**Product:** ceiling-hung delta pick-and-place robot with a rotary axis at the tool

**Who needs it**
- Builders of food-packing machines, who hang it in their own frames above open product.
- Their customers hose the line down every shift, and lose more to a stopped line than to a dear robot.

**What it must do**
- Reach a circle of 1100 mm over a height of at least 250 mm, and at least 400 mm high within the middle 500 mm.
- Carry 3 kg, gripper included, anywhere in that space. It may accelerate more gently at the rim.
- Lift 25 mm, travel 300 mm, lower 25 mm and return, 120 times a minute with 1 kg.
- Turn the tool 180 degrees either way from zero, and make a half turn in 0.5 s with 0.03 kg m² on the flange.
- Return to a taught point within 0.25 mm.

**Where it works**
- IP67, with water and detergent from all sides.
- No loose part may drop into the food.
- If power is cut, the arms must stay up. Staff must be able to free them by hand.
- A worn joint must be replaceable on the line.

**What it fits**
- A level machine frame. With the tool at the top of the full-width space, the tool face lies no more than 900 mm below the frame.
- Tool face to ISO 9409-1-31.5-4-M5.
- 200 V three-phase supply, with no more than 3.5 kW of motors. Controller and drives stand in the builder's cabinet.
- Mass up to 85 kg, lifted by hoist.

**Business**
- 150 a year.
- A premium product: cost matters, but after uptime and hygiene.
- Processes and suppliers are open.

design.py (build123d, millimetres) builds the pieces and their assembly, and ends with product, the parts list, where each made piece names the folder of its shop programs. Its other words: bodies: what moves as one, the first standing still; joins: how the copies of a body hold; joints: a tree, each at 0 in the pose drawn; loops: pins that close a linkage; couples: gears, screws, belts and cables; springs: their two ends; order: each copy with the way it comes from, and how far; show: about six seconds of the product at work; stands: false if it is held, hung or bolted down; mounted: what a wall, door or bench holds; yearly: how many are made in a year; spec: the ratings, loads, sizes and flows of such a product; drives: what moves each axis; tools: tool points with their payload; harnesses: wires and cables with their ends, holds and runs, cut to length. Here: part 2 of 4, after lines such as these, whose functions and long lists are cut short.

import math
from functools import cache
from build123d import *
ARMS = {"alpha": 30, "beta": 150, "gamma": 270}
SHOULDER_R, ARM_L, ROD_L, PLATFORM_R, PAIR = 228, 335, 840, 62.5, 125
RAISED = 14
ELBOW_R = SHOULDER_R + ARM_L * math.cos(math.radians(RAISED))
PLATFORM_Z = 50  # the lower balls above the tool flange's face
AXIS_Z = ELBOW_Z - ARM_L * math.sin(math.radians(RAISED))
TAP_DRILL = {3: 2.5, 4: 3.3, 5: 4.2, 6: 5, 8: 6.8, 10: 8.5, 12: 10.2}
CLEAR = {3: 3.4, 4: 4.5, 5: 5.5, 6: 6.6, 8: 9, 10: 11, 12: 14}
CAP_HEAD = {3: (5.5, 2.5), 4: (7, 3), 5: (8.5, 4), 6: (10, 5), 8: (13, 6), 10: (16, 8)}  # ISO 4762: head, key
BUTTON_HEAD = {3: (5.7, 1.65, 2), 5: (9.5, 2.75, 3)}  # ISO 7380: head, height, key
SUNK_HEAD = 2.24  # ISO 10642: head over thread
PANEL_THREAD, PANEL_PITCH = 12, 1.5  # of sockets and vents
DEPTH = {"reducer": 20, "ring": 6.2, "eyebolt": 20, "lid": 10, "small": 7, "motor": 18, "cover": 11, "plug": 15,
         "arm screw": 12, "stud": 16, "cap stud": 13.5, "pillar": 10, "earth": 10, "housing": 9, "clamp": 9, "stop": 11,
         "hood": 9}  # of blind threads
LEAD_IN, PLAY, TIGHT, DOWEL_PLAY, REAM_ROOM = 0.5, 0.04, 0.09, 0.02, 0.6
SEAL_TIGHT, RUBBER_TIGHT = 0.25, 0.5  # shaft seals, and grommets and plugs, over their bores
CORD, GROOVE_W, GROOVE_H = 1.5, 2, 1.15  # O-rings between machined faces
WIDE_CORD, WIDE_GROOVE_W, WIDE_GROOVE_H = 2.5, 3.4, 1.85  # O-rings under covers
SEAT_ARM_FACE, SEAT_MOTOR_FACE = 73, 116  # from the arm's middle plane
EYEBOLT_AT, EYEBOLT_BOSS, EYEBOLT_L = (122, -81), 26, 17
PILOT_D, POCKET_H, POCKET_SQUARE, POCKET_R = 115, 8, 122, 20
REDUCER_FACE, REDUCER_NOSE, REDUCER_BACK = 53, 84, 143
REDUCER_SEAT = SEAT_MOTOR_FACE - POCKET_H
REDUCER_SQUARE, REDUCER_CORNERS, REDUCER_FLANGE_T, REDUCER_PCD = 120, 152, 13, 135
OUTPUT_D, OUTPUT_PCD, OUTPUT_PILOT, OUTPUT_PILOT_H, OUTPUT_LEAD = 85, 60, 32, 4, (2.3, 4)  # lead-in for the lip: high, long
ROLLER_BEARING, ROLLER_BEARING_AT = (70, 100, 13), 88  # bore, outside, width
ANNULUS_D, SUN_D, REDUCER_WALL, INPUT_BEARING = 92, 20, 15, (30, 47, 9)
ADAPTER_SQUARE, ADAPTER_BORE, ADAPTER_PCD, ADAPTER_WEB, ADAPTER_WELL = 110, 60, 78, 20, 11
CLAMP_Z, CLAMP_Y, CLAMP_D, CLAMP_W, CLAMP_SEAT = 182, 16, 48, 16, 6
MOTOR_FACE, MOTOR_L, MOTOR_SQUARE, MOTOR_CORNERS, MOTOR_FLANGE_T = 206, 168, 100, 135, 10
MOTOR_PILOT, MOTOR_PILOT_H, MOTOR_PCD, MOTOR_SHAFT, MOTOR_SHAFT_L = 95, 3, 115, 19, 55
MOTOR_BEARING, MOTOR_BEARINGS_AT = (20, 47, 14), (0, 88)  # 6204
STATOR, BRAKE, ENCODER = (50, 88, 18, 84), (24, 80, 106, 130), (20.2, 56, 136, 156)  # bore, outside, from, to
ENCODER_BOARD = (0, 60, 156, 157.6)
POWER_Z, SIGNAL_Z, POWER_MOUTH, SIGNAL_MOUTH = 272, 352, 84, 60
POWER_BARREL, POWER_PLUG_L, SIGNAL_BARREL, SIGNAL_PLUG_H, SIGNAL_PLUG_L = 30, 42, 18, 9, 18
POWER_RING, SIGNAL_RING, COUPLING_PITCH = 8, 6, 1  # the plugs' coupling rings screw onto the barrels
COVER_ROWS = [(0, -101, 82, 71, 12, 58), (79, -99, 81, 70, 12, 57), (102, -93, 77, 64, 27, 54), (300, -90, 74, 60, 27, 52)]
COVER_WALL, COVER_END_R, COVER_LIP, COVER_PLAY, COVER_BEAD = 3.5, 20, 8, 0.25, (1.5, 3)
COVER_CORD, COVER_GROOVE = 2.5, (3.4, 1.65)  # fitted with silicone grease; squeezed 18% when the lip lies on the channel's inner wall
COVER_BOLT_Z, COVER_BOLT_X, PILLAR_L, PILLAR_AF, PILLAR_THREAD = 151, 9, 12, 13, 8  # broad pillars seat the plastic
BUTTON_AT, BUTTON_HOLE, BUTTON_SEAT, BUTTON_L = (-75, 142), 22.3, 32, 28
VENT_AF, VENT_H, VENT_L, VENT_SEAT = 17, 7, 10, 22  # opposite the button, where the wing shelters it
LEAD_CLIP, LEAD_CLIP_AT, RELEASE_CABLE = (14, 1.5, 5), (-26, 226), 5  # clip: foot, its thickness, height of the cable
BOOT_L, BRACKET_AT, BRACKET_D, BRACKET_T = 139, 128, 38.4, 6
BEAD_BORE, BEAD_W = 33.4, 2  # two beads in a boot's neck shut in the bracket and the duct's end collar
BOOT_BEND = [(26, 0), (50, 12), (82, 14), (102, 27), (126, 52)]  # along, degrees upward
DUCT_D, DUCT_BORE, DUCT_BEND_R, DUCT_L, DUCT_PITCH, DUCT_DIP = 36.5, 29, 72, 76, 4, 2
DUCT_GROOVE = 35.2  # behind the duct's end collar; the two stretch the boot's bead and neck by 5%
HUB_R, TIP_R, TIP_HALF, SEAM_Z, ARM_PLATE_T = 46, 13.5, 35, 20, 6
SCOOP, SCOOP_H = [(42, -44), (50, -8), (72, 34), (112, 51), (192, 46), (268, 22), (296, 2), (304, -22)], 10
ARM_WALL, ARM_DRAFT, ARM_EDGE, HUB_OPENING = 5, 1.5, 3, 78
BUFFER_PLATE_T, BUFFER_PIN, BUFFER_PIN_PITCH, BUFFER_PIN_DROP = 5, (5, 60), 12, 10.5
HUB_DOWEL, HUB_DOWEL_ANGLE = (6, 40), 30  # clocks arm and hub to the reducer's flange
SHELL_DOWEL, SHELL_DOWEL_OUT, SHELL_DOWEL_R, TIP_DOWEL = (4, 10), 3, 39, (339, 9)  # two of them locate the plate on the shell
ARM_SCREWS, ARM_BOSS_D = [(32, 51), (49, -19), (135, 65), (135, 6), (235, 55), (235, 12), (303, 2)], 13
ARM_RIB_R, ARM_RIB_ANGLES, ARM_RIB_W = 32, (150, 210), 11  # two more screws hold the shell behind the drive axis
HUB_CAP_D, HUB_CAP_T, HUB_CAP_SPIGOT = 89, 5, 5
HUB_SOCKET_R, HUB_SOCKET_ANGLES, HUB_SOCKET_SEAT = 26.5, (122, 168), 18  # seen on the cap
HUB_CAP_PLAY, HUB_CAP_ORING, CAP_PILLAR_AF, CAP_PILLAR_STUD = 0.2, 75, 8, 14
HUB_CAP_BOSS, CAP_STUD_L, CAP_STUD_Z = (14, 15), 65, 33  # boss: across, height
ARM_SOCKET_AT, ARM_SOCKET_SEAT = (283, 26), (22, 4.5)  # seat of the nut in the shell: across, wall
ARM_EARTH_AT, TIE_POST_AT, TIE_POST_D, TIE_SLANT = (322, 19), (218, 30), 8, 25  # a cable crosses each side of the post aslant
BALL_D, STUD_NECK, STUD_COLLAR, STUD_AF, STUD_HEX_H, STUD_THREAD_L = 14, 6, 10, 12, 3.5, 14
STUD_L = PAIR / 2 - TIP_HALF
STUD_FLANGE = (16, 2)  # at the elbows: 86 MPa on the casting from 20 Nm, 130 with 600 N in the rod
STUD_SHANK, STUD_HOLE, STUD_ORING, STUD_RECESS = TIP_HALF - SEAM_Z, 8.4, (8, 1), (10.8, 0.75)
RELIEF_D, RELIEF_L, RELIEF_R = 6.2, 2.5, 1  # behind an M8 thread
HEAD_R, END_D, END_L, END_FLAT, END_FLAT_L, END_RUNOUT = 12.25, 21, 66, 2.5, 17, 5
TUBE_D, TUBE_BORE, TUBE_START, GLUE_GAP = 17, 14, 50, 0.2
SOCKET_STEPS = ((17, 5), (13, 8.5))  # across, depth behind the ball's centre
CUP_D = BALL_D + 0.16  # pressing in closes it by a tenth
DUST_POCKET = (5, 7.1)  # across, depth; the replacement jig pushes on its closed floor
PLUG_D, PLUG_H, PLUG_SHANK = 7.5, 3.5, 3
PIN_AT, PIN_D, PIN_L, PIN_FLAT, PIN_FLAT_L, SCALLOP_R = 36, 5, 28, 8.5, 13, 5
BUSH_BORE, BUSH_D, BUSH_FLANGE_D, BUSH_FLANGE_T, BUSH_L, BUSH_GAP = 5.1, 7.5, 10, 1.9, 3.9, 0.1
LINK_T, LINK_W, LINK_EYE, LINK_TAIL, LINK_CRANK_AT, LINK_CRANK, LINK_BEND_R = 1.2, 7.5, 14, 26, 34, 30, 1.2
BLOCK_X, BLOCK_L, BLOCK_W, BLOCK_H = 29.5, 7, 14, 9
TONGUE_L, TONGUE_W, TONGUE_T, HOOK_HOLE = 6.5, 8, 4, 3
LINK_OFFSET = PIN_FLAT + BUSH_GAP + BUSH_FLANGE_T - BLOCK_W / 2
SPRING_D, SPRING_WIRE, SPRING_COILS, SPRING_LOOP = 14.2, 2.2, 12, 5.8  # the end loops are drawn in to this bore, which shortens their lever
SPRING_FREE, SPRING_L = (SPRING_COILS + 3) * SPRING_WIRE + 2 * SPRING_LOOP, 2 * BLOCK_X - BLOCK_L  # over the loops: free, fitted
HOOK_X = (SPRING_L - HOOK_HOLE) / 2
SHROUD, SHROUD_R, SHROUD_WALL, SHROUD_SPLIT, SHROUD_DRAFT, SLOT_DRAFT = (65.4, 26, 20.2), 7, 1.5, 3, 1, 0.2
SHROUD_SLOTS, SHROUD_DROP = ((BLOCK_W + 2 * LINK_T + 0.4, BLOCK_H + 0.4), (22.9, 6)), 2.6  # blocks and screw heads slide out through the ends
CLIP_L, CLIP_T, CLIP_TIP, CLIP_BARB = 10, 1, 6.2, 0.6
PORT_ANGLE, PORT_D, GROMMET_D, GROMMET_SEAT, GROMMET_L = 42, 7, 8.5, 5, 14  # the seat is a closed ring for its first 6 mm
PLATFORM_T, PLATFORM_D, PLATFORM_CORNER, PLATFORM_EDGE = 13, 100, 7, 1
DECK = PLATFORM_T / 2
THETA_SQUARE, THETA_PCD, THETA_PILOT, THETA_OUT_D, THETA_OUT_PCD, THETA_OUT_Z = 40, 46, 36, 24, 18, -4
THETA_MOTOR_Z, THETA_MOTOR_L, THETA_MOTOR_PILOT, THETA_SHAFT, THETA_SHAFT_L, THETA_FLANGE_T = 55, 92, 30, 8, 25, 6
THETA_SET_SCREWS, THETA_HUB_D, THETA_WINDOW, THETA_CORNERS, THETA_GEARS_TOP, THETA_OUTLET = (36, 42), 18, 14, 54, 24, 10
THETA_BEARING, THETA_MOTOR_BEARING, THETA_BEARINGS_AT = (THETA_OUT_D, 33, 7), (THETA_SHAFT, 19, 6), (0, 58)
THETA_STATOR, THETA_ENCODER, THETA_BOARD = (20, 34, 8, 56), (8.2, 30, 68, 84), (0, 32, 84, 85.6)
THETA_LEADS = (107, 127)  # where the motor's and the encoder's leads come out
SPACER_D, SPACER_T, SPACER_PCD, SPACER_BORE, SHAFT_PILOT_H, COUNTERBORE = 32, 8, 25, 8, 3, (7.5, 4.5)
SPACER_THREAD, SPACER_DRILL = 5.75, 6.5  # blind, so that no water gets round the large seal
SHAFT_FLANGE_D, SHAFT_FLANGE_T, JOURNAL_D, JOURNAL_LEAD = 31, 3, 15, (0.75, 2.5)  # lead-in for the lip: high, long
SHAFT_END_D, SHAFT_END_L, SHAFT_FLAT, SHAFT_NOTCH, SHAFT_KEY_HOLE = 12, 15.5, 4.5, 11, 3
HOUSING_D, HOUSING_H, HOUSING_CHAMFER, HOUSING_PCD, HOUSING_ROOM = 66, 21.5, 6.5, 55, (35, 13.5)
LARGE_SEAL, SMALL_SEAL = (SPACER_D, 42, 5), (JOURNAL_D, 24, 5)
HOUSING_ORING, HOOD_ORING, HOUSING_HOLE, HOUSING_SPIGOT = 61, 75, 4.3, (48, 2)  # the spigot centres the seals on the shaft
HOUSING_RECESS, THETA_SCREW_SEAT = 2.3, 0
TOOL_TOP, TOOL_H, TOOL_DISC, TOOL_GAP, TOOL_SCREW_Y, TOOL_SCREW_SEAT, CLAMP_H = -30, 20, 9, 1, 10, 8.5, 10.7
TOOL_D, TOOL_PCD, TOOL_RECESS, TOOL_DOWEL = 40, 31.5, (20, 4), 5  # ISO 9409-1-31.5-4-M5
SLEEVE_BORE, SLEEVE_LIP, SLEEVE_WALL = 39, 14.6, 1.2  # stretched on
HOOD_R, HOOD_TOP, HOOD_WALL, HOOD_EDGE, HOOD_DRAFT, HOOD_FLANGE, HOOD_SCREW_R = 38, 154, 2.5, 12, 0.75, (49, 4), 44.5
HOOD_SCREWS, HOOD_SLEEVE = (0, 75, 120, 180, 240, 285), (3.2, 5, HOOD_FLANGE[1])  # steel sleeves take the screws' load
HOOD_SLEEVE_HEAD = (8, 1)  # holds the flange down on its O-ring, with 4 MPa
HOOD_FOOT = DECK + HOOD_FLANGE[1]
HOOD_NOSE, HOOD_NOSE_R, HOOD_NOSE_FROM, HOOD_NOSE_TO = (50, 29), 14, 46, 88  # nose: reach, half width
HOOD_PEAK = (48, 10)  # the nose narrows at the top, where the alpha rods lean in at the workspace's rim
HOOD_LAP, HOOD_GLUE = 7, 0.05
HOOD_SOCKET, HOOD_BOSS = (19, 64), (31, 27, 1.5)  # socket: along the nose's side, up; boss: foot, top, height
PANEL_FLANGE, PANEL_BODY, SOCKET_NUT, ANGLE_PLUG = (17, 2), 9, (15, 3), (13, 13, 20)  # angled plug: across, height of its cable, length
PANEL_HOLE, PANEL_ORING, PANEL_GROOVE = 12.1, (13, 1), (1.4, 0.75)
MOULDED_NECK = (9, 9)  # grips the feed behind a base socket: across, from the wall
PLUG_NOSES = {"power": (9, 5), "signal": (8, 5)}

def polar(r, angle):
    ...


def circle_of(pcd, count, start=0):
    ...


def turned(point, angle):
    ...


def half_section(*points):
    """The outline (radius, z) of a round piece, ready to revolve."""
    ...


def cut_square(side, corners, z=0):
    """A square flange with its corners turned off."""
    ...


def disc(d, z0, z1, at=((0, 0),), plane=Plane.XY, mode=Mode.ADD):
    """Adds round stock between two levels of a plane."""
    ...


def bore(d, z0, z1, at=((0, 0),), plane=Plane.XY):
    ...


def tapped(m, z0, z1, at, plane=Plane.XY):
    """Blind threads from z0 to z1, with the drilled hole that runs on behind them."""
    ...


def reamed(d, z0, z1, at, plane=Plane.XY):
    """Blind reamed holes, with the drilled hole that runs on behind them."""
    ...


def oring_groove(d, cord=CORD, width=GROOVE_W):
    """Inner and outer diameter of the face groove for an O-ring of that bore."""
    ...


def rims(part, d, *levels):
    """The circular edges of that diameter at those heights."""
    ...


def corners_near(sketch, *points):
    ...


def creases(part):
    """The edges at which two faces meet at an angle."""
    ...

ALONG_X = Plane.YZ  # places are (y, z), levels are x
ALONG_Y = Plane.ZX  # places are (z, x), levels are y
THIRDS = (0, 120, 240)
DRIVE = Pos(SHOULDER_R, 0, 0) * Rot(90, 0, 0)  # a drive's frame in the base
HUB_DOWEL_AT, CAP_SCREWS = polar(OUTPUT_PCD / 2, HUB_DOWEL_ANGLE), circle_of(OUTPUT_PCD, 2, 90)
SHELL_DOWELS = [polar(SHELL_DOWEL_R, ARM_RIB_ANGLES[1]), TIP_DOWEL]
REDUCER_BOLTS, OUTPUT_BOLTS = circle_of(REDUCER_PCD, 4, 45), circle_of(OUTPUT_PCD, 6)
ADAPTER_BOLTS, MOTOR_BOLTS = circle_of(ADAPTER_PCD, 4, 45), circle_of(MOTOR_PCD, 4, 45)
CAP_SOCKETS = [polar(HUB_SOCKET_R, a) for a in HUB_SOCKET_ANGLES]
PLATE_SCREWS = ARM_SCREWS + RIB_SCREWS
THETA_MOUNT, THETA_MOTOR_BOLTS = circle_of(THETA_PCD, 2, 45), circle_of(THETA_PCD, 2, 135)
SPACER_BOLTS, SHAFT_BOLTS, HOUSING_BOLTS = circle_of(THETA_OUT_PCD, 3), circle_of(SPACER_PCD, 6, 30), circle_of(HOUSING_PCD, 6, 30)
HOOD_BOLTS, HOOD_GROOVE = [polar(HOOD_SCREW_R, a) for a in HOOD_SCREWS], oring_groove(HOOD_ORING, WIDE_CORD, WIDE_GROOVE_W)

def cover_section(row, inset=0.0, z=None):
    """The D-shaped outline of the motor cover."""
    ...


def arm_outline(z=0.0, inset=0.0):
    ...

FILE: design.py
def scoop_outline(z, inset):
    """The hollow in the arm's cheek, open toward the belly."""
    line = Edge.make_spline([(*p, 0) for p in SCOOP])
    points = [line @ (k / 14) + (line % (k / 14)).cross(Vector(0, 0, 1)) * inset for k in range(15)]
    with BuildSketch(Plane.XY.offset(z)) as sketch:
        with BuildLine():
            Spline(*points)
            Polyline(points[-1], (points[-1].X, -70), (points[0].X, -70), points[0])
        make_face()
    return sketch.sketch


def drafted_outline(z, wall=0):
    return arm_outline(z, wall + (SEAM_Z - z) * math.tan(math.radians(ARM_DRAFT)))


def arm_body(top):
    with BuildPart() as part:
        loft([drafted_outline(-TIP_HALF), drafted_outline(top)], ruled=True)
        fillet(part.edges().group_by(Axis.Z)[0], ARM_EDGE)
        loft([scoop_outline(-TIP_HALF - 1, -1), scoop_outline(SCOOP_H - TIP_HALF, SCOOP_H)], ruled=True, mode=Mode.SUBTRACT)
    return part.part


def arm_room(top):
    """The hollow of the cast shell, round the bosses for screws and ball stud, and the post that cables are tied to."""
    floor = ARM_WALL - TIP_HALF
    with BuildPart() as part:
        loft([drafted_outline(floor, ARM_WALL), drafted_outline(top, ARM_WALL)], ruled=True)
        fillet(part.edges().group_by(Axis.Z)[0], ARM_EDGE)
        loft([scoop_outline(floor - 1, -3), scoop_outline(floor + SCOOP_H, SCOOP_H - 3)], ruled=True, mode=Mode.SUBTRACT)
        for places, d in ((ARM_SCREWS, ARM_BOSS_D), ([(ARM_L, 0)], 2 * TIP_R), ([TIE_POST_AT], TIE_POST_D)):
            with Locations(*[(*p, -TIP_HALF) for p in places]):
                Cone(d / 2 + 2.5, d / 2, 2 * TIP_HALF, align=(Align.CENTER, Align.CENTER, Align.MIN), mode=Mode.SUBTRACT)
        with BuildSketch(Plane.XY.offset(-TIP_HALF)):
            for a in ARM_RIB_ANGLES:
                with Locations(polar(HUB_R, a)):
                    SlotCenterToCenter(2 * (HUB_R - ARM_RIB_R), ARM_RIB_W + 2, rotation=a)
        extrude(amount=2 * TIP_HALF, taper=1, mode=Mode.SUBTRACT)
    return part.part


def make_arm_shell(wired=False):
    body, room = arm_body(SEAM_Z), arm_room(SEAM_Z + 1)
    with BuildPart() as part:
        add(body)
        add(room, mode=Mode.SUBTRACT)
        bore(HUB_OPENING, -TIP_HALF, 1 + ARM_WALL - TIP_HALF)
        chamfer(rims(part, HUB_OPENING, -TIP_HALF), LEAD_IN)
        tapped(5, SEAM_Z, SEAM_Z - DEPTH["arm screw"], PLATE_SCREWS)
        bore(STUD_HOLE, -TIP_HALF, -SEAM_Z, [(ARM_L, 0)])
        bore(TAP_DRILL[8], -SEAM_Z, SEAM_Z, [(ARM_L, 0)])
        for s in (-1, 1):
            bore(8, s * SEAM_Z, s * (SEAM_Z - DEPTH["stud"]), [(ARM_L, 0)])
        reamed(SHELL_DOWEL[0], SEAM_Z, SEAM_Z + SHELL_DOWEL_OUT - SHELL_DOWEL[1], SHELL_DOWELS)
        if wired:
            bore(PANEL_HOLE, -TIP_HALF, 0, [ARM_SOCKET_AT])
            bore(ARM_SOCKET_SEAT[0], ARM_SOCKET_SEAT[1] - TIP_HALF, 0, [ARM_SOCKET_AT])
    return part.part


def make_wired_arm_shell():
    return make_arm_shell(wired=True)


def make_hub_cap(wired=False):
    """A plain cap is screwed by hand onto a stud, against 0.4 Nm from its greased O-ring. The wired one is pushed straight in."""
    spigot, land = HUB_OPENING - HUB_CAP_PLAY, (HUB_CAP_SPIGOT - GROOVE_W) / 2
    with BuildPart() as part:
        disc(HUB_CAP_D, 0, HUB_CAP_T)
        chamfer(rims(part, HUB_CAP_D, HUB_CAP_T), 2)
        disc(HUB_OPENING - 2 * GROOVE_H, -HUB_CAP_SPIGOT, 0)
        disc(spigot, -land, 0)
        disc(spigot, -HUB_CAP_SPIGOT, land - HUB_CAP_SPIGOT)
        chamfer(rims(part, spigot, -HUB_CAP_SPIGOT), LEAD_IN)
        if wired:  # two screws into pillars hold it and keep it from turning with its cables
            with Locations(*[(*p, HUB_CAP_T) for p in CAP_SCREWS]):
                CounterSinkHole(CLEAR[5] / 2, 5 * SUNK_HEAD / 2, counter_sink_angle=90)
            for d, top in ((PANEL_HOLE, HUB_CAP_T), (HUB_SOCKET_SEAT, 0)):
                bore(d, -HUB_CAP_SPIGOT, top, CAP_SOCKETS)
        else:
            disc(HUB_CAP_BOSS[0], -HUB_CAP_BOSS[1], 0)
            tapped(6, -HUB_CAP_BOSS[1], DEPTH["cap stud"] - HUB_CAP_BOSS[1], [(0, 0)])
    return part.part


def make_wired_hub_cap():
    return make_hub_cap(wired=True)


# ================================================================ ball joints, rods and spring units
def stud_profile(foot):
    """Radius and z from the collar over the waist to where the ball begins."""
    ball, collar = polar(BALL_D / 2, -58), foot + STUD_HEX_H
    return [(STUD_COLLAR / 2, collar), (STUD_COLLAR / 2, collar + 3), (STUD_NECK / 2, STUD_L / 2 + 1),
            (STUD_NECK / 2, STUD_L - BALL_D / 2 - 1), (ball[0], STUD_L + ball[1])]


def make_ball_stud(shank=0, foot=0):
    r, waist, low = BALL_D / 2, stud_profile(foot), -shank - STUD_THREAD_L
    thread = [(0, low), (3, low), (4, low + 1), (4, 0)]
    with BuildPart() as part:
        with BuildSketch(Plane.XZ):
            with BuildLine():
                Polyline((0, STUD_L + r), *thread, (STUD_COLLAR / 2, 0), *waist)
                ThreePointArc(waist[-1], (r, STUD_L), (0, STUD_L + r))
            make_face()
            with Locations((RELIEF_D / 2, -max(shank - RELIEF_L, 0))):
                RectangleRounded(STUD_AF, RELIEF_L, RELIEF_R, align=(Align.MIN, Align.MAX), mode=Mode.SUBTRACT)
        revolve(axis=Axis.Z)
        with BuildSketch(Plane.XY.offset(foot)):
            RegularPolygon(STUD_AF / 2, 6, major_radius=False)
        extrude(amount=STUD_HEX_H)
        if foot:
            disc(STUD_FLANGE[0], 0, foot)
    return part.part


def make_elbow_stud():
    """Its flange spares the arm's soft seat, and its long shank keeps the preload when that beds in."""
    return make_ball_stud(STUD_SHANK, STUD_FLANGE[1])


PORT = Pos(0, 0, TUBE_START) * Rot(0, PORT_ANGLE - 180, 0)  # z runs out of a wired rod end along its cable


def make_rod_end(wired=False):
    """The ball's centre is the origin; z runs along the rod, x toward the other rod of the pair."""
    with BuildPart() as part:
        Sphere(HEAD_R)
        disc(END_D, 0, END_L)
        bore(TUBE_D + GLUE_GAP, TUBE_START, END_L)
        chamfer(rims(part, END_D, END_L) + rims(part, TUBE_D + GLUE_GAP, END_L), LEAD_IN)
        with BuildSketch(Plane.XZ):
            with Locations((END_FLAT, END_FLAT_L + END_RUNOUT)):
                RectangleRounded(END_D, END_L, END_RUNOUT, align=(Align.MIN, Align.MAX))
        extrude(amount=END_D, both=True, mode=Mode.SUBTRACT)
        with BuildSketch(ALONG_X):
            with Locations(*[(s * (PIN_FLAT + 10), PIN_AT) for s in (-1, 1)]):
                RectangleRounded(20, PIN_FLAT_L + 2 * SCALLOP_R, SCALLOP_R)
        extrude(amount=END_D, both=True, mode=Mode.SUBTRACT)
        for d, depth in SOCKET_STEPS:
            bore(d, -depth, END_FLAT, plane=ALONG_X)
        bore(4, -END_D, 0, plane=ALONG_X)
        bore(PIN_D, -END_D, END_D, [(PIN_AT, 0)], ALONG_Y)
        if wired:
            bore(PORT_D, -2, END_L / 2, plane=Plane(PORT))
            bore(GROMMET_D, GROMMET_SEAT, END_L / 2, plane=Plane(PORT))
    return part.part


def make_wired_rod_end():
    return make_rod_end(wired=True)


def make_socket():
    (wide, step), (narrow, floor) = SOCKET_STEPS
    r, back = (wide + TIGHT) / 2, narrow / 2 - 0.1
    with BuildPart() as part:
        revolve(half_section((0, -floor), (back, -floor), (back, -step), (r - LEAD_IN, -step), (r, LEAD_IN - step), (r, END_FLAT),
                             (0, END_FLAT)), Axis.Z)
        bore(CUP_D, 0, END_FLAT)
        chamfer(rims(part, CUP_D, END_FLAT), LEAD_IN)
        Sphere(CUP_D / 2, mode=Mode.SUBTRACT)
        bore(DUST_POCKET[0], -DUST_POCKET[1], 0)
    return part.part


def make_filler_plug():
    r = PLUG_D / 2
    with BuildPart() as part:
        revolve(half_section((0, -PLUG_SHANK), (1.5, -PLUG_SHANK), (2, LEAD_IN - PLUG_SHANK), (2, 0), (r, 0), (r, PLUG_H - 1), (r - 1, PLUG_H),
                             (0, PLUG_H)), Axis.Z)
    return part.part


def make_pivot_bush():
    with BuildPart() as part:
        disc(BUSH_FLANGE_D, 0, BUSH_FLANGE_T)
        disc(BUSH_D + TIGHT, 0, BUSH_L)
        chamfer(rims(part, BUSH_D + TIGHT, BUSH_L), 0.3)
        bore(BUSH_BORE, 0, BUSH_L)
    return part.part


def link_plan(eye_x):
    """A spring plate from the side, with its eye at eye_x."""
    with BuildSketch() as plan:
        with Locations((LINK_TAIL, 0)):
            RectangleRounded(eye_x - LINK_TAIL, LINK_W, 1, align=(Align.MIN, Align.CENTER))
        with Locations((eye_x, 0)):
            Circle(LINK_EYE / 2)
        fillet(corners_near(plan, *[(eye_x - LINK_EYE / 2, s * LINK_W / 2) for s in (-1, 1)]), 3)
    return plan.sketch


def make_spring_plate():
    """x runs from the middle of the spring unit; z = 0 lies on the block."""
    rise, skew = LINK_OFFSET / math.tan(math.radians(LINK_CRANK)), LINK_T * math.tan(math.radians(LINK_CRANK / 2))
    under = [(LINK_CRANK_AT, 0), (LINK_CRANK_AT + rise, LINK_OFFSET)]
    over = [(x - skew, z + LINK_T) for x, z in under]
    with BuildPart() as part:
        with BuildSketch(Plane.XZ) as crank:
            Polygon((0, 0), *under, (PAIR, LINK_OFFSET), (PAIR, LINK_OFFSET + LINK_T), *over[::-1], (0, LINK_T), align=None)
            fillet(corners_near(crank, under[0], over[1]), LINK_BEND_R + LINK_T)
            fillet(corners_near(crank, under[1], over[0]), LINK_BEND_R)
        extrude(amount=LINK_EYE, both=True)
        extrude(link_plan(PAIR / 2), LINK_EYE, both=True, mode=Mode.INTERSECT)
        bore(CLEAR[3], 0, LINK_T, [(BLOCK_X, 0)])
        bore(BUSH_D, 0, LINK_EYE, [(PAIR / 2, 0)])
    return part.part


def block_plan():
    with BuildSketch(Plane.XY.offset(-TONGUE_T / 2)) as plan:
        with Locations((BLOCK_X, 0)):
            RectangleRounded(BLOCK_L / 2 + TONGUE_L, TONGUE_W, 2, align=(Align.MAX, Align.CENTER))
    return plan.sketch


def make_spring_block():
    """The spring's hook passes through the eye in the tongue; each of the two short screws bears 37 N, in shear."""
    with BuildPart() as part:
        with Locations((BLOCK_X, 0)):
            Box(BLOCK_L, BLOCK_W, BLOCK_H)
        extrude(block_plan(), TONGUE_T)
        bore(HOOK_HOLE, -BLOCK_H, BLOCK_H, [(HOOK_X, 0)])
        bore(3, -BLOCK_W, BLOCK_W, [(0, BLOCK_X)], ALONG_Y)
    return part.part


def make_spring():
    """A tension spring of hard-drawn wire that pulls both sockets onto their balls with 73 N; spread to hook a rod on, it pulls 163 N, at 590 MPa."""
    return ring(SPRING_D - 2 * SPRING_WIRE, SPRING_D, 0, SPRING_L)


def shroud_outline(plane, across, inset):
    """A spring cover seen along x or z: it narrows to both sides of its split. The sketch's first axis is y."""
    half, slope = SHROUD[1] / 2 - inset, math.tan(math.radians(SHROUD_DRAFT))
    side = [(y, across / 2 - inset - slope * abs(y - SHROUD_SPLIT)) for y in (half, SHROUD_SPLIT, -half)]
    with BuildSketch(plane) as outline:
        Polygon(*side, *[(y, -v) for y, v in reversed(side)], align=None)
    return outline.sketch


def shroud_body(inset, keep):
    length, width, height = SHROUD
    with BuildPart() as part:
        extrude(shroud_outline(ALONG_X, height, inset), length, both=True)
        fillet([e for e in part.edges().filter_by(Axis.X) if abs(e.center().Y) > width / 3], SHROUD_R - inset)
        extrude(shroud_outline(Plane.YX, length, inset), height, both=True, mode=Mode.INTERSECT)
        split(bisect_by=ALONG_Y.offset(SHROUD_SPLIT), keep=keep)
        if not inset:
            fillet([e for e in creases(part.part) if abs(e.center().X) > length / 3 and abs(e.center().Y - SHROUD_SPLIT) > 0.1], SHROUD_WALL)
    return part.part


def shroud(keep):
    """One half of a spring cover, with the slots in its ends."""
    outside, inside = shroud_body(0, keep), shroud_body(SHROUD_WALL, keep)
    with BuildPart() as part:
        add(outside)
        add(inside, mode=Mode.SUBTRACT)
        with BuildSketch(ALONG_X):
            for wide, high in SHROUD_SLOTS:
                side = [(wide / 2, high / 2), (SHROUD_SPLIT, high / 2 + SLOT_DRAFT), (-wide / 2, high / 2)]
                Polygon(*side, *[(y, -z) for y, z in reversed(side)], align=None)
        extrude(amount=SHROUD[0], both=True, mode=Mode.SUBTRACT)
    return part.part


def make_spring_cover_front():
    """The wider half, with a clip on a rib under its roof and one over its floor."""
    half, wall = shroud(Keep.BOTTOM), SHROUD[2] / 2 - SHROUD_WALL
    z, root, catch = wall - 0.15, SHROUD_R / 2 - SHROUD[1] / 2, CLIP_TIP - 1.7
    with BuildPart() as part:
        add(half)
        with BuildSketch(ALONG_X):
            Polygon((root, z - CLIP_T - 0.2), (CLIP_TIP, z - CLIP_T), (CLIP_TIP, z), (catch + 0.4, z + CLIP_BARB), (catch, z + CLIP_BARB),
                    (catch, z), (SHROUD_SPLIT, z), (SHROUD_SPLIT, wall + 0.1), (root, wall + 0.1), align=None)
            mirror(about=Plane.XZ)
        extrude(amount=CLIP_L / 2, both=True)
    return part.part


def clip_windows():
    with BuildPart() as part:
        with Locations((0, CLIP_TIP - 0.8, 0)):
            Box(CLIP_L + 1, 2, SHROUD[0])
    return part.part


def make_spring_cover_back():
    """Its slots are taller, so that it comes up past the arm's tip. The clips catch in two windows, which also drain it."""
    half, windows = shroud(Keep.TOP), clip_windows()
    with BuildPart() as part:
        add(half)
        with Locations((0, 0, SHROUD_DROP)):
            Box(SHROUD[0] + 1, *SHROUD_SLOTS[0], mode=Mode.SUBTRACT)
        add(windows, mode=Mode.SUBTRACT)
    return part.part


# ================================================================ platform and rotary axis
def platform_plan():
    with BuildSketch(Plane.XY.offset(-DECK)) as plan:
        Circle(PLATFORM_D / 2)
        with PolarLocations(0, 3):
            Rectangle(PLATFORM_R + DECK, 2 * TIP_HALF, align=(Align.MIN, Align.CENTER))
        fillet([v for v in plan.vertices() if math.hypot(v.X, v.Y) < PLATFORM_R], PLATFORM_CORNER)
    return plan.sketch


def make_platform():
    grooves = [ring(*HOOD_GROOVE, DECK - WIDE_GROOVE_H, DECK), ring(*oring_groove(HOUSING_ORING), -DECK, GROOVE_H - DECK)]
    with BuildPart() as part:
        extrude(platform_plan(), PLATFORM_T)
        chamfer(part.edges().filter_by(Plane.XY), PLATFORM_EDGE)
        bore(THETA_PILOT, -DECK, DECK)
        chamfer(rims(part, THETA_PILOT, DECK), LEAD_IN)
        add(grooves, mode=Mode.SUBTRACT)
        bore(HOUSING_HOLE, -DECK, DECK, HOUSING_BOLTS + THETA_MOUNT)
        bore(HOUSING_SPIGOT[0], -DECK, HOUSING_RECESS - DECK)
        bore(COUNTERBORE[0], -DECK, THETA_SCREW_SEAT, THETA_MOUNT)
        tapped(3, DECK, DECK - DEPTH["hood"], HOOD_BOLTS)
        for a in THIRDS:
            for s in (-1, 1):
                tapped(8, s * TIP_HALF, s * (TIP_HALF - DEPTH["stud"]), [(0, PLATFORM_R)], Plane(Rot(0, 0, a) * ALONG_Y.location))
    return part.part


SMALL_SEAL_Z = SMALL_SEAL[2] + LEAD_IN - HOUSING_H


def housing_bore():
    """Radius and z of the seal housing's inside, from its top face down. Both seals' lips face the wash water; the room between holds grease."""
    large, room, small = LARGE_SEAL[1] / 2, HOUSING_ROOM[0] / 2, SMALL_SEAL[1] / 2
    top, web = HOUSING_SPIGOT[1], JOURNAL_D / 2 + 0.5
    return [(large + LEAD_IN, top), (large, top - 3 * LEAD_IN), (large, -LARGE_SEAL[2]), (room, -LARGE_SEAL[2]), (room, -HOUSING_ROOM[1]),
            (web, -HOUSING_ROOM[1]), (web, SMALL_SEAL_Z), (small, SMALL_SEAL_Z), (small, LEAD_IN - HOUSING_H), (small + LEAD_IN, -HOUSING_H)]


def housing_spigot():
    """Radius and z from the top of the spigot out to the rim."""
    r, top = (HOUSING_SPIGOT[0] - PLAY) / 2, HOUSING_SPIGOT[1]
    return [(r - LEAD_IN, top), (r, top - LEAD_IN), (r, 0), (HOUSING_D / 2, 0)]


def make_seal_housing():
    r = HOUSING_D / 2
    with BuildPart() as part:
        revolve(half_section(*housing_bore(), (r - HOUSING_CHAMFER, -HOUSING_H), (r, HOUSING_CHAMFER - HOUSING_H), *housing_spigot()[::-1]), Axis.Z)
        tapped(4, 0, -DEPTH["housing"], HOUSING_BOLTS)
    return part.part


def make_spacer():
    with BuildPart() as part:
        disc(SPACER_D, -SPACER_T, 0)
        chamfer(rims(part, SPACER_D, -SPACER_T), LEAD_IN)
        bore(SPACER_BORE, -SPACER_T, 0)
        bore(CLEAR[4], -SPACER_T, 0, SPACER_BOLTS)
        bore(COUNTERBORE[0], -SPACER_T, COUNTERBORE[1] - SPACER_T, SPACER_BOLTS)
        bore(3, -SPACER_T, SPACER_THREAD - SPACER_T, SHAFT_BOLTS)
        bore(TAP_DRILL[3], -SPACER_T, SPACER_DRILL - SPACER_T, SHAFT_BOLTS)
    return part.part


SHAFT_Z = THETA_OUT_Z - SPACER_T
SHAFT_SHOULDER = TOOL_TOP - SHAFT_Z


def make_output_shaft():
    """Its flange is set on the spacer in flange sealant. The tool flange's clamp lies in the notch, and can't pass the round end below it.
    A hex key through the cross hole holds the shaft while its screws are tightened."""
    tip, r = SHAFT_SHOULDER - SHAFT_END_L, JOURNAL_D / 2
    with BuildPart() as part:
        disc(SPACER_BORE - PLAY, 0, SHAFT_PILOT_H)
        disc(SHAFT_FLANGE_D, -SHAFT_FLANGE_T, 0)
        revolve(half_section((0, 0), (0, SHAFT_SHOULDER), (r - JOURNAL_LEAD[0], SHAFT_SHOULDER), (r, SHAFT_SHOULDER + JOURNAL_LEAD[1]), (r, 0)),
                Axis.Z)
        disc(SHAFT_END_D - PLAY / 2, tip, 0)
        chamfer(rims(part, SPACER_BORE - PLAY, SHAFT_PILOT_H) + rims(part, SHAFT_END_D - PLAY / 2, tip), LEAD_IN)
        with Locations((SHAFT_FLAT, 0, SHAFT_SHOULDER)):
            Box(SHAFT_END_D, SHAFT_END_D, SHAFT_NOTCH, align=(Align.MIN, Align.CENTER, Align.MAX), mode=Mode.SUBTRACT)
        bore(CLEAR[3], -SHAFT_FLANGE_T, 0, SHAFT_BOLTS)
        bore(SHAFT_KEY_HOLE, -SHAFT_END_D, SHAFT_END_D, [(SHAFT_SHOULDER - SHAFT_NOTCH / 2, 0)], ALONG_Y)
    return part.part


TOOL_BOSS_H = TOOL_H - TOOL_DISC
TOOL_SCREWS = [(s * TOOL_SCREW_Y, -TOOL_BOSS_H / 2) for s in (-1, 1)]
TOOL_THREADS, TOOL_DOWEL_AT = circle_of(TOOL_PCD, 4), polar(TOOL_PCD / 2, 45)

def make_tool_flange():
    """A disc with half a hub; the clamp bears on the floor of the shaft's notch. z = 0 lies on the shaft's shoulder."""
    with BuildPart() as part:
        disc(TOOL_D, -TOOL_H, 0)
        bore(TOOL_RECESS[0], -TOOL_H, TOOL_RECESS[1] - TOOL_H)
        chamfer(rims(part, TOOL_D, -TOOL_H) + rims(part, TOOL_RECESS[0], -TOOL_H), LEAD_IN)
        bore(SHAFT_END_D, -TOOL_H, 0)
        with Locations((SHAFT_FLAT - TOOL_GAP, 0, 0)):
            Box(TOOL_D, TOOL_D, TOOL_BOSS_H, align=(Align.MIN, Align.CENTER, Align.MAX), mode=Mode.SUBTRACT)
        tapped(5, -TOOL_H, TOOL_DISC - TOOL_H, TOOL_THREADS)
        bore(TOOL_DOWEL, -TOOL_H, -TOOL_BOSS_H, [TOOL_DOWEL_AT])
        tapped(4, SHAFT_FLAT - TOOL_GAP, SHAFT_FLAT - TOOL_GAP - DEPTH["clamp"], TOOL_SCREWS, ALONG_X)
    return part.part


def clamp_plan():
    with BuildSketch() as plan:
        Circle(TOOL_D / 2)
        with Locations((SHAFT_FLAT, 0)):
            Rectangle(TOOL_D, TOOL_D, align=(Align.MIN, Align.CENTER), mode=Mode.INTERSECT)
        fillet([v for v in plan.vertices() if abs(v.Y) > 1], LEAD_IN)
    return plan.sketch


def make_flange_clamp():
    with BuildPart() as part:
        extrude(clamp_plan(), -CLAMP_H)
        bore(CLEAR[4], 0, TOOL_D, TOOL_SCREWS, ALONG_X)
        bore(COUNTERBORE[0], TOOL_SCREW_SEAT, TOOL_D, TOOL_SCREWS, ALONG_X)
    return part.part


def make_flange_cover():
    r, lip, low = SLEEVE_BORE / 2, SLEEVE_LIP / 2, 1 - TOOL_H
    with BuildPart() as part:
        revolve(half_section((lip, 0), (r, 0), (r, low), (r + SLEEVE_WALL, low), (r + SLEEVE_WALL, SLEEVE_WALL), (lip, SLEEVE_WALL)), Axis.Z)
        fillet(rims(part, 2 * (r + SLEEVE_WALL), SLEEVE_WALL), SLEEVE_WALL)
    return part.part


def hood_draft(z):
    return (z - HOOD_FOOT) * math.tan(math.radians(HOOD_DRAFT))


def hood_lean(nose, half):
    """The way that a side of the nose faces."""
    return math.degrees(math.atan2(half, nose) + math.acos(HOOD_R / math.hypot(nose, half)))


def hood_plan(z, inset, size=HOOD_NOSE):
    """The round back, two flanks that are straight beside the nose and follow the round beside its peak, and the nose."""
    (nose, half), lean, back = size, hood_lean(*size), inset + hood_draft(z)
    r, x, y = HOOD_R - back, nose - back, half - back * math.tan(math.radians(lean / 2))
    wide, narrow = hood_lean(*HOOD_NOSE), hood_lean(*HOOD_PEAK)
    flank = [polar(r, a) if size == HOOD_PEAK else turned((r, r * math.radians(a - wide)), wide) for a in (wide, (wide + narrow) / 2, narrow)]
    left, right = ([Vector(u, s * v, z) for u, v in (*flank, (x, y))] for s in (1, -1))
    edges = [Edge.make_three_point_arc(*p[:3]) if size == HOOD_PEAK else Edge.make_line(p[0], p[2]) for p in (left, right)]
    edges += [Edge.make_three_point_arc(left[0], (-r, 0, z), right[0]), *Wire.make_polygon([*right[2:], *left[:1:-1]], close=False).edges()]
    plan = Face(Wire(edges))
    return plan.fillet_2d(HOOD_NOSE_R - inset, plan.vertices().group_by(Axis.X)[-1])


def hood_body(inset, start=HOOD_FOOT):
    """Round at the back, with a nose toward alpha over the motor's connectors."""
    shoulder, crown = hood_plan(HOOD_NOSE_TO, inset), hood_plan(HOOD_TOP - HOOD_EDGE - 1, inset, HOOD_PEAK)
    with BuildPart() as part:
        loft([crown, hood_plan(HOOD_TOP - inset, inset, HOOD_PEAK)], ruled=True)
        fillet(part.edges().group_by(Axis.Z)[-1], HOOD_EDGE - inset)
        loft([hood_plan(start, inset), shoulder, crown], ruled=True)
    return part.part


def under_nose():
    """What the hood leaves free for the alpha spring unit."""
    with BuildPart() as part:
        with BuildSketch(Plane.XZ):
            Polygon((2, DECK), (2 * HOOD_R, DECK), (2 * HOOD_R, HOOD_NOSE_FROM), (5, HOOD_NOSE_FROM), align=None)
        extrude(amount=2 * HOOD_R, both=True)
    return part.part


def hood_seat(side):
    """The frame on a socket's boss: z outward, x down."""
    along, z = HOOD_SOCKET
    wall = Rot(0, 0, side * hood_lean(*HOOD_NOSE)) * Pos(HOOD_R - hood_draft(z), -side * along, z)
    return wall * Rot(0, 90 - HOOD_DRAFT, 0) * Pos(0, 0, HOOD_BOSS[2])


def hood_bosses():
    foot, top, height = HOOD_BOSS
    with BuildPart() as part:
        with Locations(hood_seat(-1), hood_seat(1)):
            Cone(foot - top / 2, top / 2, 2 * height, align=(Align.CENTER, Align.CENTER, Align.MAX))
    return part.part


def make_theta_cover():
    """Slides over the neck of its foot, and is solvent-cemented to it all round."""
    outside, bosses, inside, notch = hood_body(0), hood_bosses(), hood_body(HOOD_WALL, DECK), under_nose()
    with BuildPart() as part:
        add([outside, bosses])
        add(inside, mode=Mode.SUBTRACT)
        add(notch, mode=Mode.SUBTRACT)
        for side in (-1, 1):
            bore(PANEL_HOLE, -PANEL_BODY, 0, plane=Plane(hood_seat(side)))
    return part.part


def foot_room():
    """The bore of the hood's foot, and the tray under the nose."""
    inset, floor, top = 2 * HOOD_WALL, HOOD_NOSE_FROM + HOOD_WALL, HOOD_NOSE_FROM + HOOD_LAP
    with BuildPart() as part:
        revolve(half_section((0, DECK), *[(HOOD_R - inset - hood_draft(z), z) for z in (DECK, floor)], (0, floor)), Axis.Z)
        loft([hood_plan(floor, inset - 0.3), hood_plan(top, inset - 0.5)], ruled=True)
    return part.part


def make_theta_cover_foot():
    """Flange and neck of the hood, with the floor of its nose."""
    room, inset = foot_room(), HOOD_WALL + HOOD_GLUE
    with BuildPart() as part:
        disc(2 * HOOD_FLANGE[0], DECK, HOOD_FOOT)
        revolve(half_section((0, HOOD_FOOT), *[(HOOD_R - inset - HOOD_GLUE - hood_draft(z), z) for z in (HOOD_FOOT, HOOD_NOSE_FROM)],
                             (0, HOOD_NOSE_FROM)), Axis.Z)
        loft([hood_plan(z, inset) for z in (HOOD_NOSE_FROM, HOOD_NOSE_FROM + HOOD_LAP)], ruled=True)
        add(room, mode=Mode.SUBTRACT)
        with Locations(*[(*p, DECK + HOOD_FLANGE[1] / 2) for p in HOOD_BOLTS]):
            Cone(HOOD_SLEEVE[1] / 2, (HOOD_SLEEVE[1] - TIGHT) / 2, HOOD_FLANGE[1], mode=Mode.SUBTRACT)
    return part.part


# ================================================================ bought units
def ring(inside, outside, z0, z1):
    with BuildPart() as part:
        disc(outside, z0, z1)
        bore(inside, z0, z1)
    return part.part


def washer(size):
    """size: bore, outside, thickness."""
    return ring(*size[:2], 0, size[2])


def race(size, z, outer):
    """One ring of a bearing (bore, outside, width)."""
    d, outside, width = size
    middle = (d + outside) / 2
    return ring(middle + 0.2, outside, z, z + width) if outer else ring(d, middle, z, z + width)


def make_reducer_housing():
    gears, wall = ROLLER_BEARING_AT + ROLLER_BEARING[2], REDUCER_BACK - REDUCER_WALL
    with BuildPart() as part:
        disc(PILOT_D - PLAY, REDUCER_NOSE, REDUCER_BACK)
        chamfer(rims(part, PILOT_D - PLAY, REDUCER_NOSE), 1)
        extrude(cut_square(REDUCER_SQUARE, REDUCER_CORNERS, REDUCER_SEAT), REDUCER_FLANGE_T)
        disc(ADAPTER_BORE - PLAY, REDUCER_BACK, REDUCER_BACK + 4)
        bore(OUTPUT_D + 2, REDUCER_NOSE, gears)
        bore(ROLLER_BEARING[1], ROLLER_BEARING_AT - 1, gears)
        bore(ANNULUS_D, gears, wall)
        bore(INPUT_BEARING[1], wall, REDUCER_BACK + 4)
        bore(CLEAR[10], REDUCER_SEAT, REDUCER_BACK, REDUCER_BOLTS)
        bore(6, REDUCER_BACK - 13, REDUCER_BACK, ADAPTER_BOLTS)
    return part.part


def make_reducer_output():
    """Output flange and carrier."""
    gears, planets = ROLLER_BEARING_AT + ROLLER_BEARING[2], circle_of((ANNULUS_D + SUN_D) / 2, 3)
    with BuildPart() as part:
        revolve(half_section((0, REDUCER_FACE), (OUTPUT_D / 2 - OUTPUT_LEAD[0], REDUCER_FACE), (OUTPUT_D / 2, REDUCER_FACE + OUTPUT_LEAD[1]),
                             (OUTPUT_D / 2, ROLLER_BEARING_AT - 1), (0, ROLLER_BEARING_AT - 1)), Axis.Z)
        disc(ROLLER_BEARING[0], REDUCER_FACE, gears)
        disc(12, gears, gears + 25, planets)
        for z0, z1 in ((1, 15), (17, 25)):  # the toothed planets of both stages turn on carriers of their own
            disc((ANNULUS_D - SUN_D) / 2 - 1, gears + z0, gears + z1, planets)
        bore(OUTPUT_PILOT, REDUCER_FACE, REDUCER_FACE + OUTPUT_PILOT_H + 2)
        bore(8, REDUCER_FACE, REDUCER_FACE + 16, OUTPUT_BOLTS)
        bore(HUB_DOWEL[0] + DOWEL_PLAY, REDUCER_FACE, SEAM_Z + HUB_DOWEL[1] + 1, [HUB_DOWEL_AT])
    return part.part


def make_reducer_input():
    """Sun shaft with the slit hub that clamps the motor's shaft."""
    low, high = CLAMP_Z - CLAMP_W / 2, CLAMP_Z + CLAMP_W / 2
    with BuildPart() as part:
        disc(SUN_D, ROLLER_BEARING_AT + ROLLER_BEARING[2] + 1, REDUCER_BACK)
        disc(INPUT_BEARING[0], REDUCER_BACK - REDUCER_WALL, low)
        disc(CLAMP_D, low, high)
        bore(MOTOR_SHAFT, MOTOR_FACE - MOTOR_SHAFT_L - 1, high)
        with Locations((0, 0, high)):
            Box(1.5, CLAMP_D, 2 * CLAMP_W, align=(Align.CENTER, Align.MIN, Align.MAX), mode=Mode.SUBTRACT)
        for d, start in ((6, -CLAMP_D), (CLEAR[6], 0), (10.5, CLAMP_SEAT)):
            bore(d, start, CLAMP_D, [(CLAMP_Y, CLAMP_Z)], ALONG_X)
    return part.part


def make_motor_frame():
    power, signal = [(0, POWER_Z - MOTOR_FACE)], [(0, SIGNAL_Z - MOTOR_FACE)]
    with BuildPart() as part:
        disc(MOTOR_PILOT - PLAY, -MOTOR_PILOT_H, 0)
        extrude(cut_square(MOTOR_SQUARE, MOTOR_CORNERS), MOTOR_FLANGE_T)
        with BuildSketch():
            Rectangle(MOTOR_SQUARE, MOTOR_SQUARE)
            with PolarLocations(MOTOR_PCD / 2 + 9, 4, 45):
                Circle(17, mode=Mode.SUBTRACT)
        extrude(amount=BRAKE[3] + 4)
        disc(84, 0, MOTOR_L)
        with Locations((-MOTOR_SQUARE / 2, *power[0])):
            Box(24, 40, 40)
        disc(POWER_BARREL, -POWER_MOUTH, 0, power, ALONG_X)
        disc(SIGNAL_BARREL, -SIGNAL_MOUTH, 0, signal, ALONG_X)
        bore(CLEAR[8], 0, MOTOR_FLANGE_T, MOTOR_BOLTS)
        bore(MOTOR_BEARING[1] - 7, -MOTOR_PILOT_H, ENCODER[2])
        bore(MOTOR_BEARING[1], 0, BRAKE[2])
        for _, d, z0, z1 in (STATOR, BRAKE, ENCODER, ENCODER_BOARD):
            bore(d, z0, z1)
        bore(ENCODER[1] - 4, ENCODER[3], MOTOR_L - 3)
    return part.part


def make_motor_rotor():
    with BuildPart() as part:
        disc(MOTOR_SHAFT, -MOTOR_SHAFT_L, 0)
        chamfer(rims(part, MOTOR_SHAFT, -MOTOR_SHAFT_L), 1)
        disc(MOTOR_BEARING[0], -MOTOR_PILOT_H, ENCODER[3] - 2)
        disc(STATOR[0] - 1, STATOR[2] + 8, STATOR[3] - 8)
    return part.part


def stator(size):
    """A stack of twelve wound teeth."""
    inside, outside, z0, z1 = size
    with BuildPart() as part:
        with BuildSketch(Plane.XY.offset(z0)):
            Circle(outside / 2)
            Circle(inside / 2, mode=Mode.SUBTRACT)
            with PolarLocations(inside / 2, 12):
                Rectangle(0.7 * (outside - inside), inside / 25, mode=Mode.SUBTRACT)
        extrude(amount=z1 - z0)
    return part.part


def encoder_board(size):
    _, d, z0, z1 = size
    with BuildPart() as part:
        disc(d, z0, z1)
        with Locations((0, 0, z1)):
            Box(d / 4, d / 4, 3)
    return part.part


def pillar(across, length, stud):
    with BuildPart() as part:
        with BuildSketch():
            RegularPolygon(across / 2, 6, major_radius=False)
        extrude(amount=length)
        disc(5, -stud, 0)
        bore(5, length - PILLAR_THREAD, length)
    return part.part


def make_vent():
    """Its membrane passes air and no water: a cover that warms up, or is hosed cold, stays within 20 mbar of the room."""
    with BuildPart() as part:
        disc(VENT_AF - 1, 0, VENT_H)
        fillet(rims(part, VENT_AF - 1, VENT_H), 1.5)
        with BuildSketch():
            RegularPolygon(VENT_AF / 2, 6, major_radius=False)
        extrude(amount=VENT_H / 2)
        disc(PANEL_THREAD, -VENT_L, 0)
        bore(PANEL_THREAD - 5, -VENT_L, VENT_H / 2)
    return part.part


def make_foot_sleeve():
    with BuildPart() as part:
        disc(HOOD_SLEEVE[1], -HOOD_SLEEVE[2], 0)
        disc(HOOD_SLEEVE_HEAD[0], 0, HOOD_SLEEVE_HEAD[1])
        bore(HOOD_SLEEVE[0], -HOOD_SLEEVE[2], HOOD_SLEEVE_HEAD[1])
    return part.part


def make_lead_clip():
    foot, thick, height = LEAD_CLIP
    with BuildPart() as part:
        Box(foot, foot, thick, align=(Align.CENTER, Align.CENTER, Align.MIN))
        disc(RELEASE_CABLE + 3, -3, 3, [(0, height)], ALONG_X)
        bore(RELEASE_CABLE, -foot, foot, [(0, height)], ALONG_X)
    return part.part


def make_power_plug():
    with BuildPart() as part:
        disc(POWER_BARREL + 7, -POWER_RING, POWER_PLUG_L / 2)
        disc(POWER_BARREL - 4, 0, POWER_PLUG_L)
        bore(POWER_BARREL, -POWER_RING, 0)
    return part.part


def make_encoder_plug():
    with BuildPart() as part:
        disc(SIGNAL_BARREL + 4, -SIGNAL_RING, SIGNAL_PLUG_H + 9)
        disc(14, 0, SIGNAL_PLUG_L, [(0, SIGNAL_PLUG_H)], ALONG_X)
        bore(SIGNAL_BARREL, -SIGNAL_RING, 0)
    return part.part


def make_button_body():
    with BuildPart() as part:
        disc(30, 0, 7)
        chamfer(rims(part, 30, 7), 1.5)
        disc(22, -BUTTON_L, 0)
        bore(19, 2, 7)
    return part.part


def make_button_cap():
    with BuildPart() as part:
        disc(19, 2, 13)
        fillet(rims(part, 19, 13), 1)
    return part.part


DUCT_ARC = DUCT_BEND_R * math.radians(90 - BOOT_BEND[-1][1])


def duct_station(along):
    """An arc from the boot's neck until the duct stands upright, then straight."""
    return Pos(DUCT_BEND_R, 0, 0) * Rot(0, math.degrees(min(along, DUCT_ARC) / DUCT_BEND_R), 0) * Pos(-DUCT_BEND_R, 0, max(along - DUCT_ARC, 0))


def make_duct():
    at, arc, count, cuff = duct_station, DUCT_ARC, round(DUCT_L / DUCT_PITCH), BRACKET_AT + BRACKET_T - BOOT_L
    ribs = [(DUCT_PITCH * (k + f), DUCT_D / 2 - dip) for k in range(count + 1) for f, dip in ((0, 0), (0.45, 0), (0.72, DUCT_DIP))][:-1]
    with BuildPart() as part:
        loft([at(s) * Face(Wire.make_circle(r)) for s, r in ribs], ruled=True)
        disc(DUCT_GROOVE, -BEAD_W, 0)
        disc(BRACKET_D, cuff, -BEAD_W)
        loft([at(s) * Face(Wire.make_circle(DUCT_BORE / 2)) for s in (cuff - 3, 1, arc / 3, 2 * arc / 3, arc, DUCT_L + DUCT_PITCH)], ruled=True,
             mode=Mode.SUBTRACT)
    return part.part


def make_eyebolt():
    with BuildPart() as part:  # DIN 580 M10
        disc(10, -EYEBOLT_L, 0)
        Cone(12.5, 9, 8, align=(Align.CENTER, Align.CENTER, Align.MIN))
        with Locations(Pos(0, 0, 22.5) * Rot(90, 0, 0)):
            Torus(17.5, 5)
    return part.part


def make_theta_reducer_housing():
    with BuildPart() as part:
        disc(THETA_PILOT - PLAY, THETA_OUT_Z + 2, DECK)
        extrude(cut_square(THETA_SQUARE, THETA_CORNERS, DECK), THETA_MOTOR_Z - DECK)
        bore(THETA_BEARING[1], THETA_OUT_Z, THETA_GEARS_TOP + 1)
        bore(THETA_HUB_D + 0.1, THETA_OUT_Z, THETA_MOTOR_Z)
        bore(THETA_MOTOR_PILOT, THETA_GEARS_TOP + 6, THETA_MOTOR_Z)
        bore(4, DECK, DECK + 10, THETA_MOUNT)
        bore(4, THETA_MOTOR_Z - 11, THETA_MOTOR_Z, THETA_MOTOR_BOLTS)
        bore(THETA_WINDOW, -THETA_SQUARE, 0, [(0, sum(THETA_SET_SCREWS) / 2)], ALONG_X)
    return part.part


def make_theta_reducer_output():
    with BuildPart() as part:
        disc(THETA_OUT_D, THETA_OUT_Z, DECK + 2)
        disc(THETA_BEARING[1] - 1, DECK + 2, THETA_GEARS_TOP)
        bore(THETA_SHAFT + 1, DECK + 3, THETA_GEARS_TOP)
        disc(SPACER_BORE - PLAY, THETA_OUT_Z - SHAFT_PILOT_H, THETA_OUT_Z)
        bore(4, THETA_OUT_Z, THETA_OUT_Z + 7, SPACER_BOLTS)
    return part.part


def make_theta_reducer_input():
    with BuildPart() as part:
        disc(THETA_SHAFT, DECK + 4, THETA_GEARS_TOP + 1)
        disc(THETA_HUB_D, THETA_GEARS_TOP + 1, THETA_SET_SCREWS[1] + 5)
        bore(THETA_SHAFT, THETA_MOTOR_Z - THETA_SHAFT_L - 1, THETA_MOTOR_Z)
        bore(4, -THETA_HUB_D, 0, [(0, z) for z in THETA_SET_SCREWS], ALONG_X)
    return part.part


def make_theta_motor_frame():
    with BuildPart() as part:
        disc(THETA_MOTOR_PILOT - PLAY, -MOTOR_PILOT_H, 0)
        extrude(cut_square(THETA_SQUARE, THETA_CORNERS), THETA_MOTOR_L)
        bore(12, THETA_FLANGE_T, THETA_MOTOR_L, circle_of(THETA_PCD + 3, 4, 45))
        bore(CLEAR[4], 0, THETA_FLANGE_T, THETA_MOTOR_BOLTS)
        with Locations(*[((THETA_SQUARE + THETA_OUTLET) / 2, 0, z - THETA_MOTOR_Z) for z in THETA_LEADS]):
            Box(THETA_OUTLET, THETA_OUTLET, THETA_OUTLET)
        bore(THETA_MOTOR_BEARING[1] - 2, -MOTOR_PILOT_H, 0)
        bore(THETA_MOTOR_BEARING[1], 0, THETA_MOTOR_L - 2)
        for _, d, z0, z1 in (THETA_STATOR, THETA_ENCODER, THETA_BOARD):
            bore(d, z0, z1)
    return part.part


def make_theta_motor_rotor():
    with BuildPart() as part:
        disc(THETA_SHAFT, -THETA_SHAFT_L, THETA_ENCODER[3] - 2)
        disc(THETA_STATOR[0] - 1, THETA_STATOR[2] + 4, THETA_STATOR[3] - 4)
    return part.part


def socket_mouth(rear):
    """Where the plug sits: on the flange, or, if the socket goes in from behind its wall, on the end of a body so long."""
    return Pos(0, 0, -rear) * Rot(180, 0, 0) if rear else Pos(0, 0, PANEL_FLANGE[1])


def panel_socket(line, rear=0, neck=False):
    nose, groove = PLUG_NOSES[line], ring(*oring_groove(*PANEL_ORING, PANEL_GROOVE[0]), 0, PANEL_GROOVE[1])
    with BuildPart() as part:
        disc(PANEL_FLANGE[0], 0, PANEL_FLANGE[1])
        disc(PANEL_THREAD, -(rear or PANEL_BODY), 0)
        if neck:
            disc(MOULDED_NECK[0], 0, MOULDED_NECK[1])
        bore(nose[0], -nose[1] - 2, 0, plane=Plane(socket_mouth(rear)))
        add(groove, mode=Mode.SUBTRACT)
    return part.part


def panel_nut(m, across, height):
    with BuildPart() as part:
        with BuildSketch():
            RegularPolygon(across / 2, 6, major_radius=False)
            Circle(m / 2, mode=Mode.SUBTRACT)
        extrude(amount=-height)
    return part.part


def angled_plug(line):
    (across, height, length), nose = ANGLE_PLUG, PLUG_NOSES[line]
    with BuildPart() as part:
        disc(nose[0], -nose[1], 0)
        disc(across, 0, height + 6)
        fillet(rims(part, across, height + 6), 3)
        disc(10, 0, length, [(0, height)], ALONG_X)
    return part.part


def make_theta_gasket():
    with BuildPart() as part:
        disc(THETA_WINDOW + RUBBER_TIGHT, -3, 0)
        disc(THETA_WINDOW + 4, 0, 1.5)
        bore(THETA_WINDOW - 3, -3, 0)
    return part.part


def lip_seal(size):
    """DIN 3760: the lip is drawn into the shaft that it presses on."""
    shaft, out, width = size[0] / 2, (size[1] + SEAL_TIGHT) / 2, size[2]
    with BuildPart() as part:
        revolve(half_section((shaft + 0.5, 0), (out, 0), (out, width), (out - 1.5, width), (out - 1.5, 1.5), (shaft + 1.8, 1.5),
                             (shaft + 1.5, width - 1), (shaft - 0.2, width - 1.5)), Axis.Z)
    return part.part


def oring(d, cord=CORD):
    with BuildPart() as part:
        Torus((d + cord) / 2, cord / 2)
    return part.part


def make_cover_seal():
    path = cover_section(COVER_ROWS[0], (COVER_PLAY + COVER_GROOVE[1]) / 2, -COVER_LIP / 2).wire()
    with BuildPart() as part:
        with BuildSketch(Plane(path @ 0, z_dir=path % 0)):
            Circle(COVER_CORD / 2)
        sweep(path=path)
    return part.part


def key_socket(across, top, depth):
    with BuildSketch(Plane.XY.offset(top - depth)) as sketch:
        RegularPolygon(across / 2, 6, major_radius=False)
    return sketch.sketch


def screw(m, length, head, key):
    """head: radius and z of its outline, from the shank to the top."""
    r, top = m / 2, head[-1][1]
    with BuildPart() as part:
        revolve(half_section((0, -length), (0.8 * r, -length), (r, 0.2 * r - length), *head, (0, top)), Axis.Z)
        extrude(key_socket(key, top, 0.4 * m), m, mode=Mode.SUBTRACT)
    return part.part


def cap_screw(m, length):
    head, key = CAP_HEAD[m]
    return screw(m, length, [(m / 2, 0), (head / 2, 0), (head / 2, 0.9 * m), (head / 2 - 0.1 * m, m)], key)


def button_screw(m, length):
    head, height, key = BUTTON_HEAD[m]
    return screw(m, length, [(m / 2, 0), (head / 2, 0), (head / 2, 0.2 * height), (0.4 * head, 0.65 * height), (0.23 * head, height)], key)


def sunk_screw(m, length):
    head = SUNK_HEAD * m
    return screw(m, length, [(m / 2, (m - head) / 2), (head / 2, 0)], m / 2 + 0.5)


def set_screw(m, length):
    return screw(m, length, [(m / 2, 0)], m / 2)


def dowel(d, length):
    with BuildPart() as part:
        disc(d, 0, length)
        chamfer(part.edges().filter_by(GeomType.CIRCLE), d / 10)
    return part.part


def make_cap_stud():
    with BuildPart() as part:
        disc(6, -CAP_STUD_L, 0)
    return part.part


def make_pivot_pin():
    with BuildPart() as part:
        disc(PIN_D, 0, PIN_L)
        chamfer(part.edges().filter_by(GeomType.CIRCLE), LEAD_IN)
        disc(PIN_D + TIGHT, PIN_L / 3, 2 * PIN_L / 3)
    return part.part


def make_buffer_pin():
    """Its plain end goes in first, through both cheeks of the fork."""
    d, length = BUFFER_PIN
    with BuildPart() as part:
        add(dowel(d, length))
        disc(d + TIGHT, length / 2, length - LEAD_IN)
    return part.part


# ================================================================ places
SIDES = (-1, 1)  # of a rod pair: the motor's side first
FLIP, Z_TO_X, Z_TO_Y = Rot(180, 0, 0), Rot(0, 90, 0), Rot(-90, 0, 0)
LEAN = math.degrees(math.asin((ELBOW_R - PLATFORM_R) / ROD_L))
BASE = Pos(0, 0, AXIS_Z) * Rot(0, 0, ARMS["alpha"])
PLATFORM = Pos(0, 0, PLATFORM_Z) * Rot(0, 0, ARMS["alpha"])
THETA_MOTOR = PLATFORM * Pos(0, 0, THETA_MOTOR_Z)
THETA = PLATFORM * Rot(0, 0, -45)  # the flange's dowel hole points toward alpha
TOOL = THETA * Pos(0, 0, TOOL_TOP)
DRIVES = [BASE * Rot(0, 0, a) * DRIVE for a in THIRDS]
UPPERS = [d * Rot(0, 0, RAISED) for d in DRIVES]
MOTORS = [d * Pos(0, 0, MOTOR_FACE) for d in DRIVES]
COVERS = [d * Pos(0, 0, SEAT_MOTOR_FACE) for d in DRIVES]
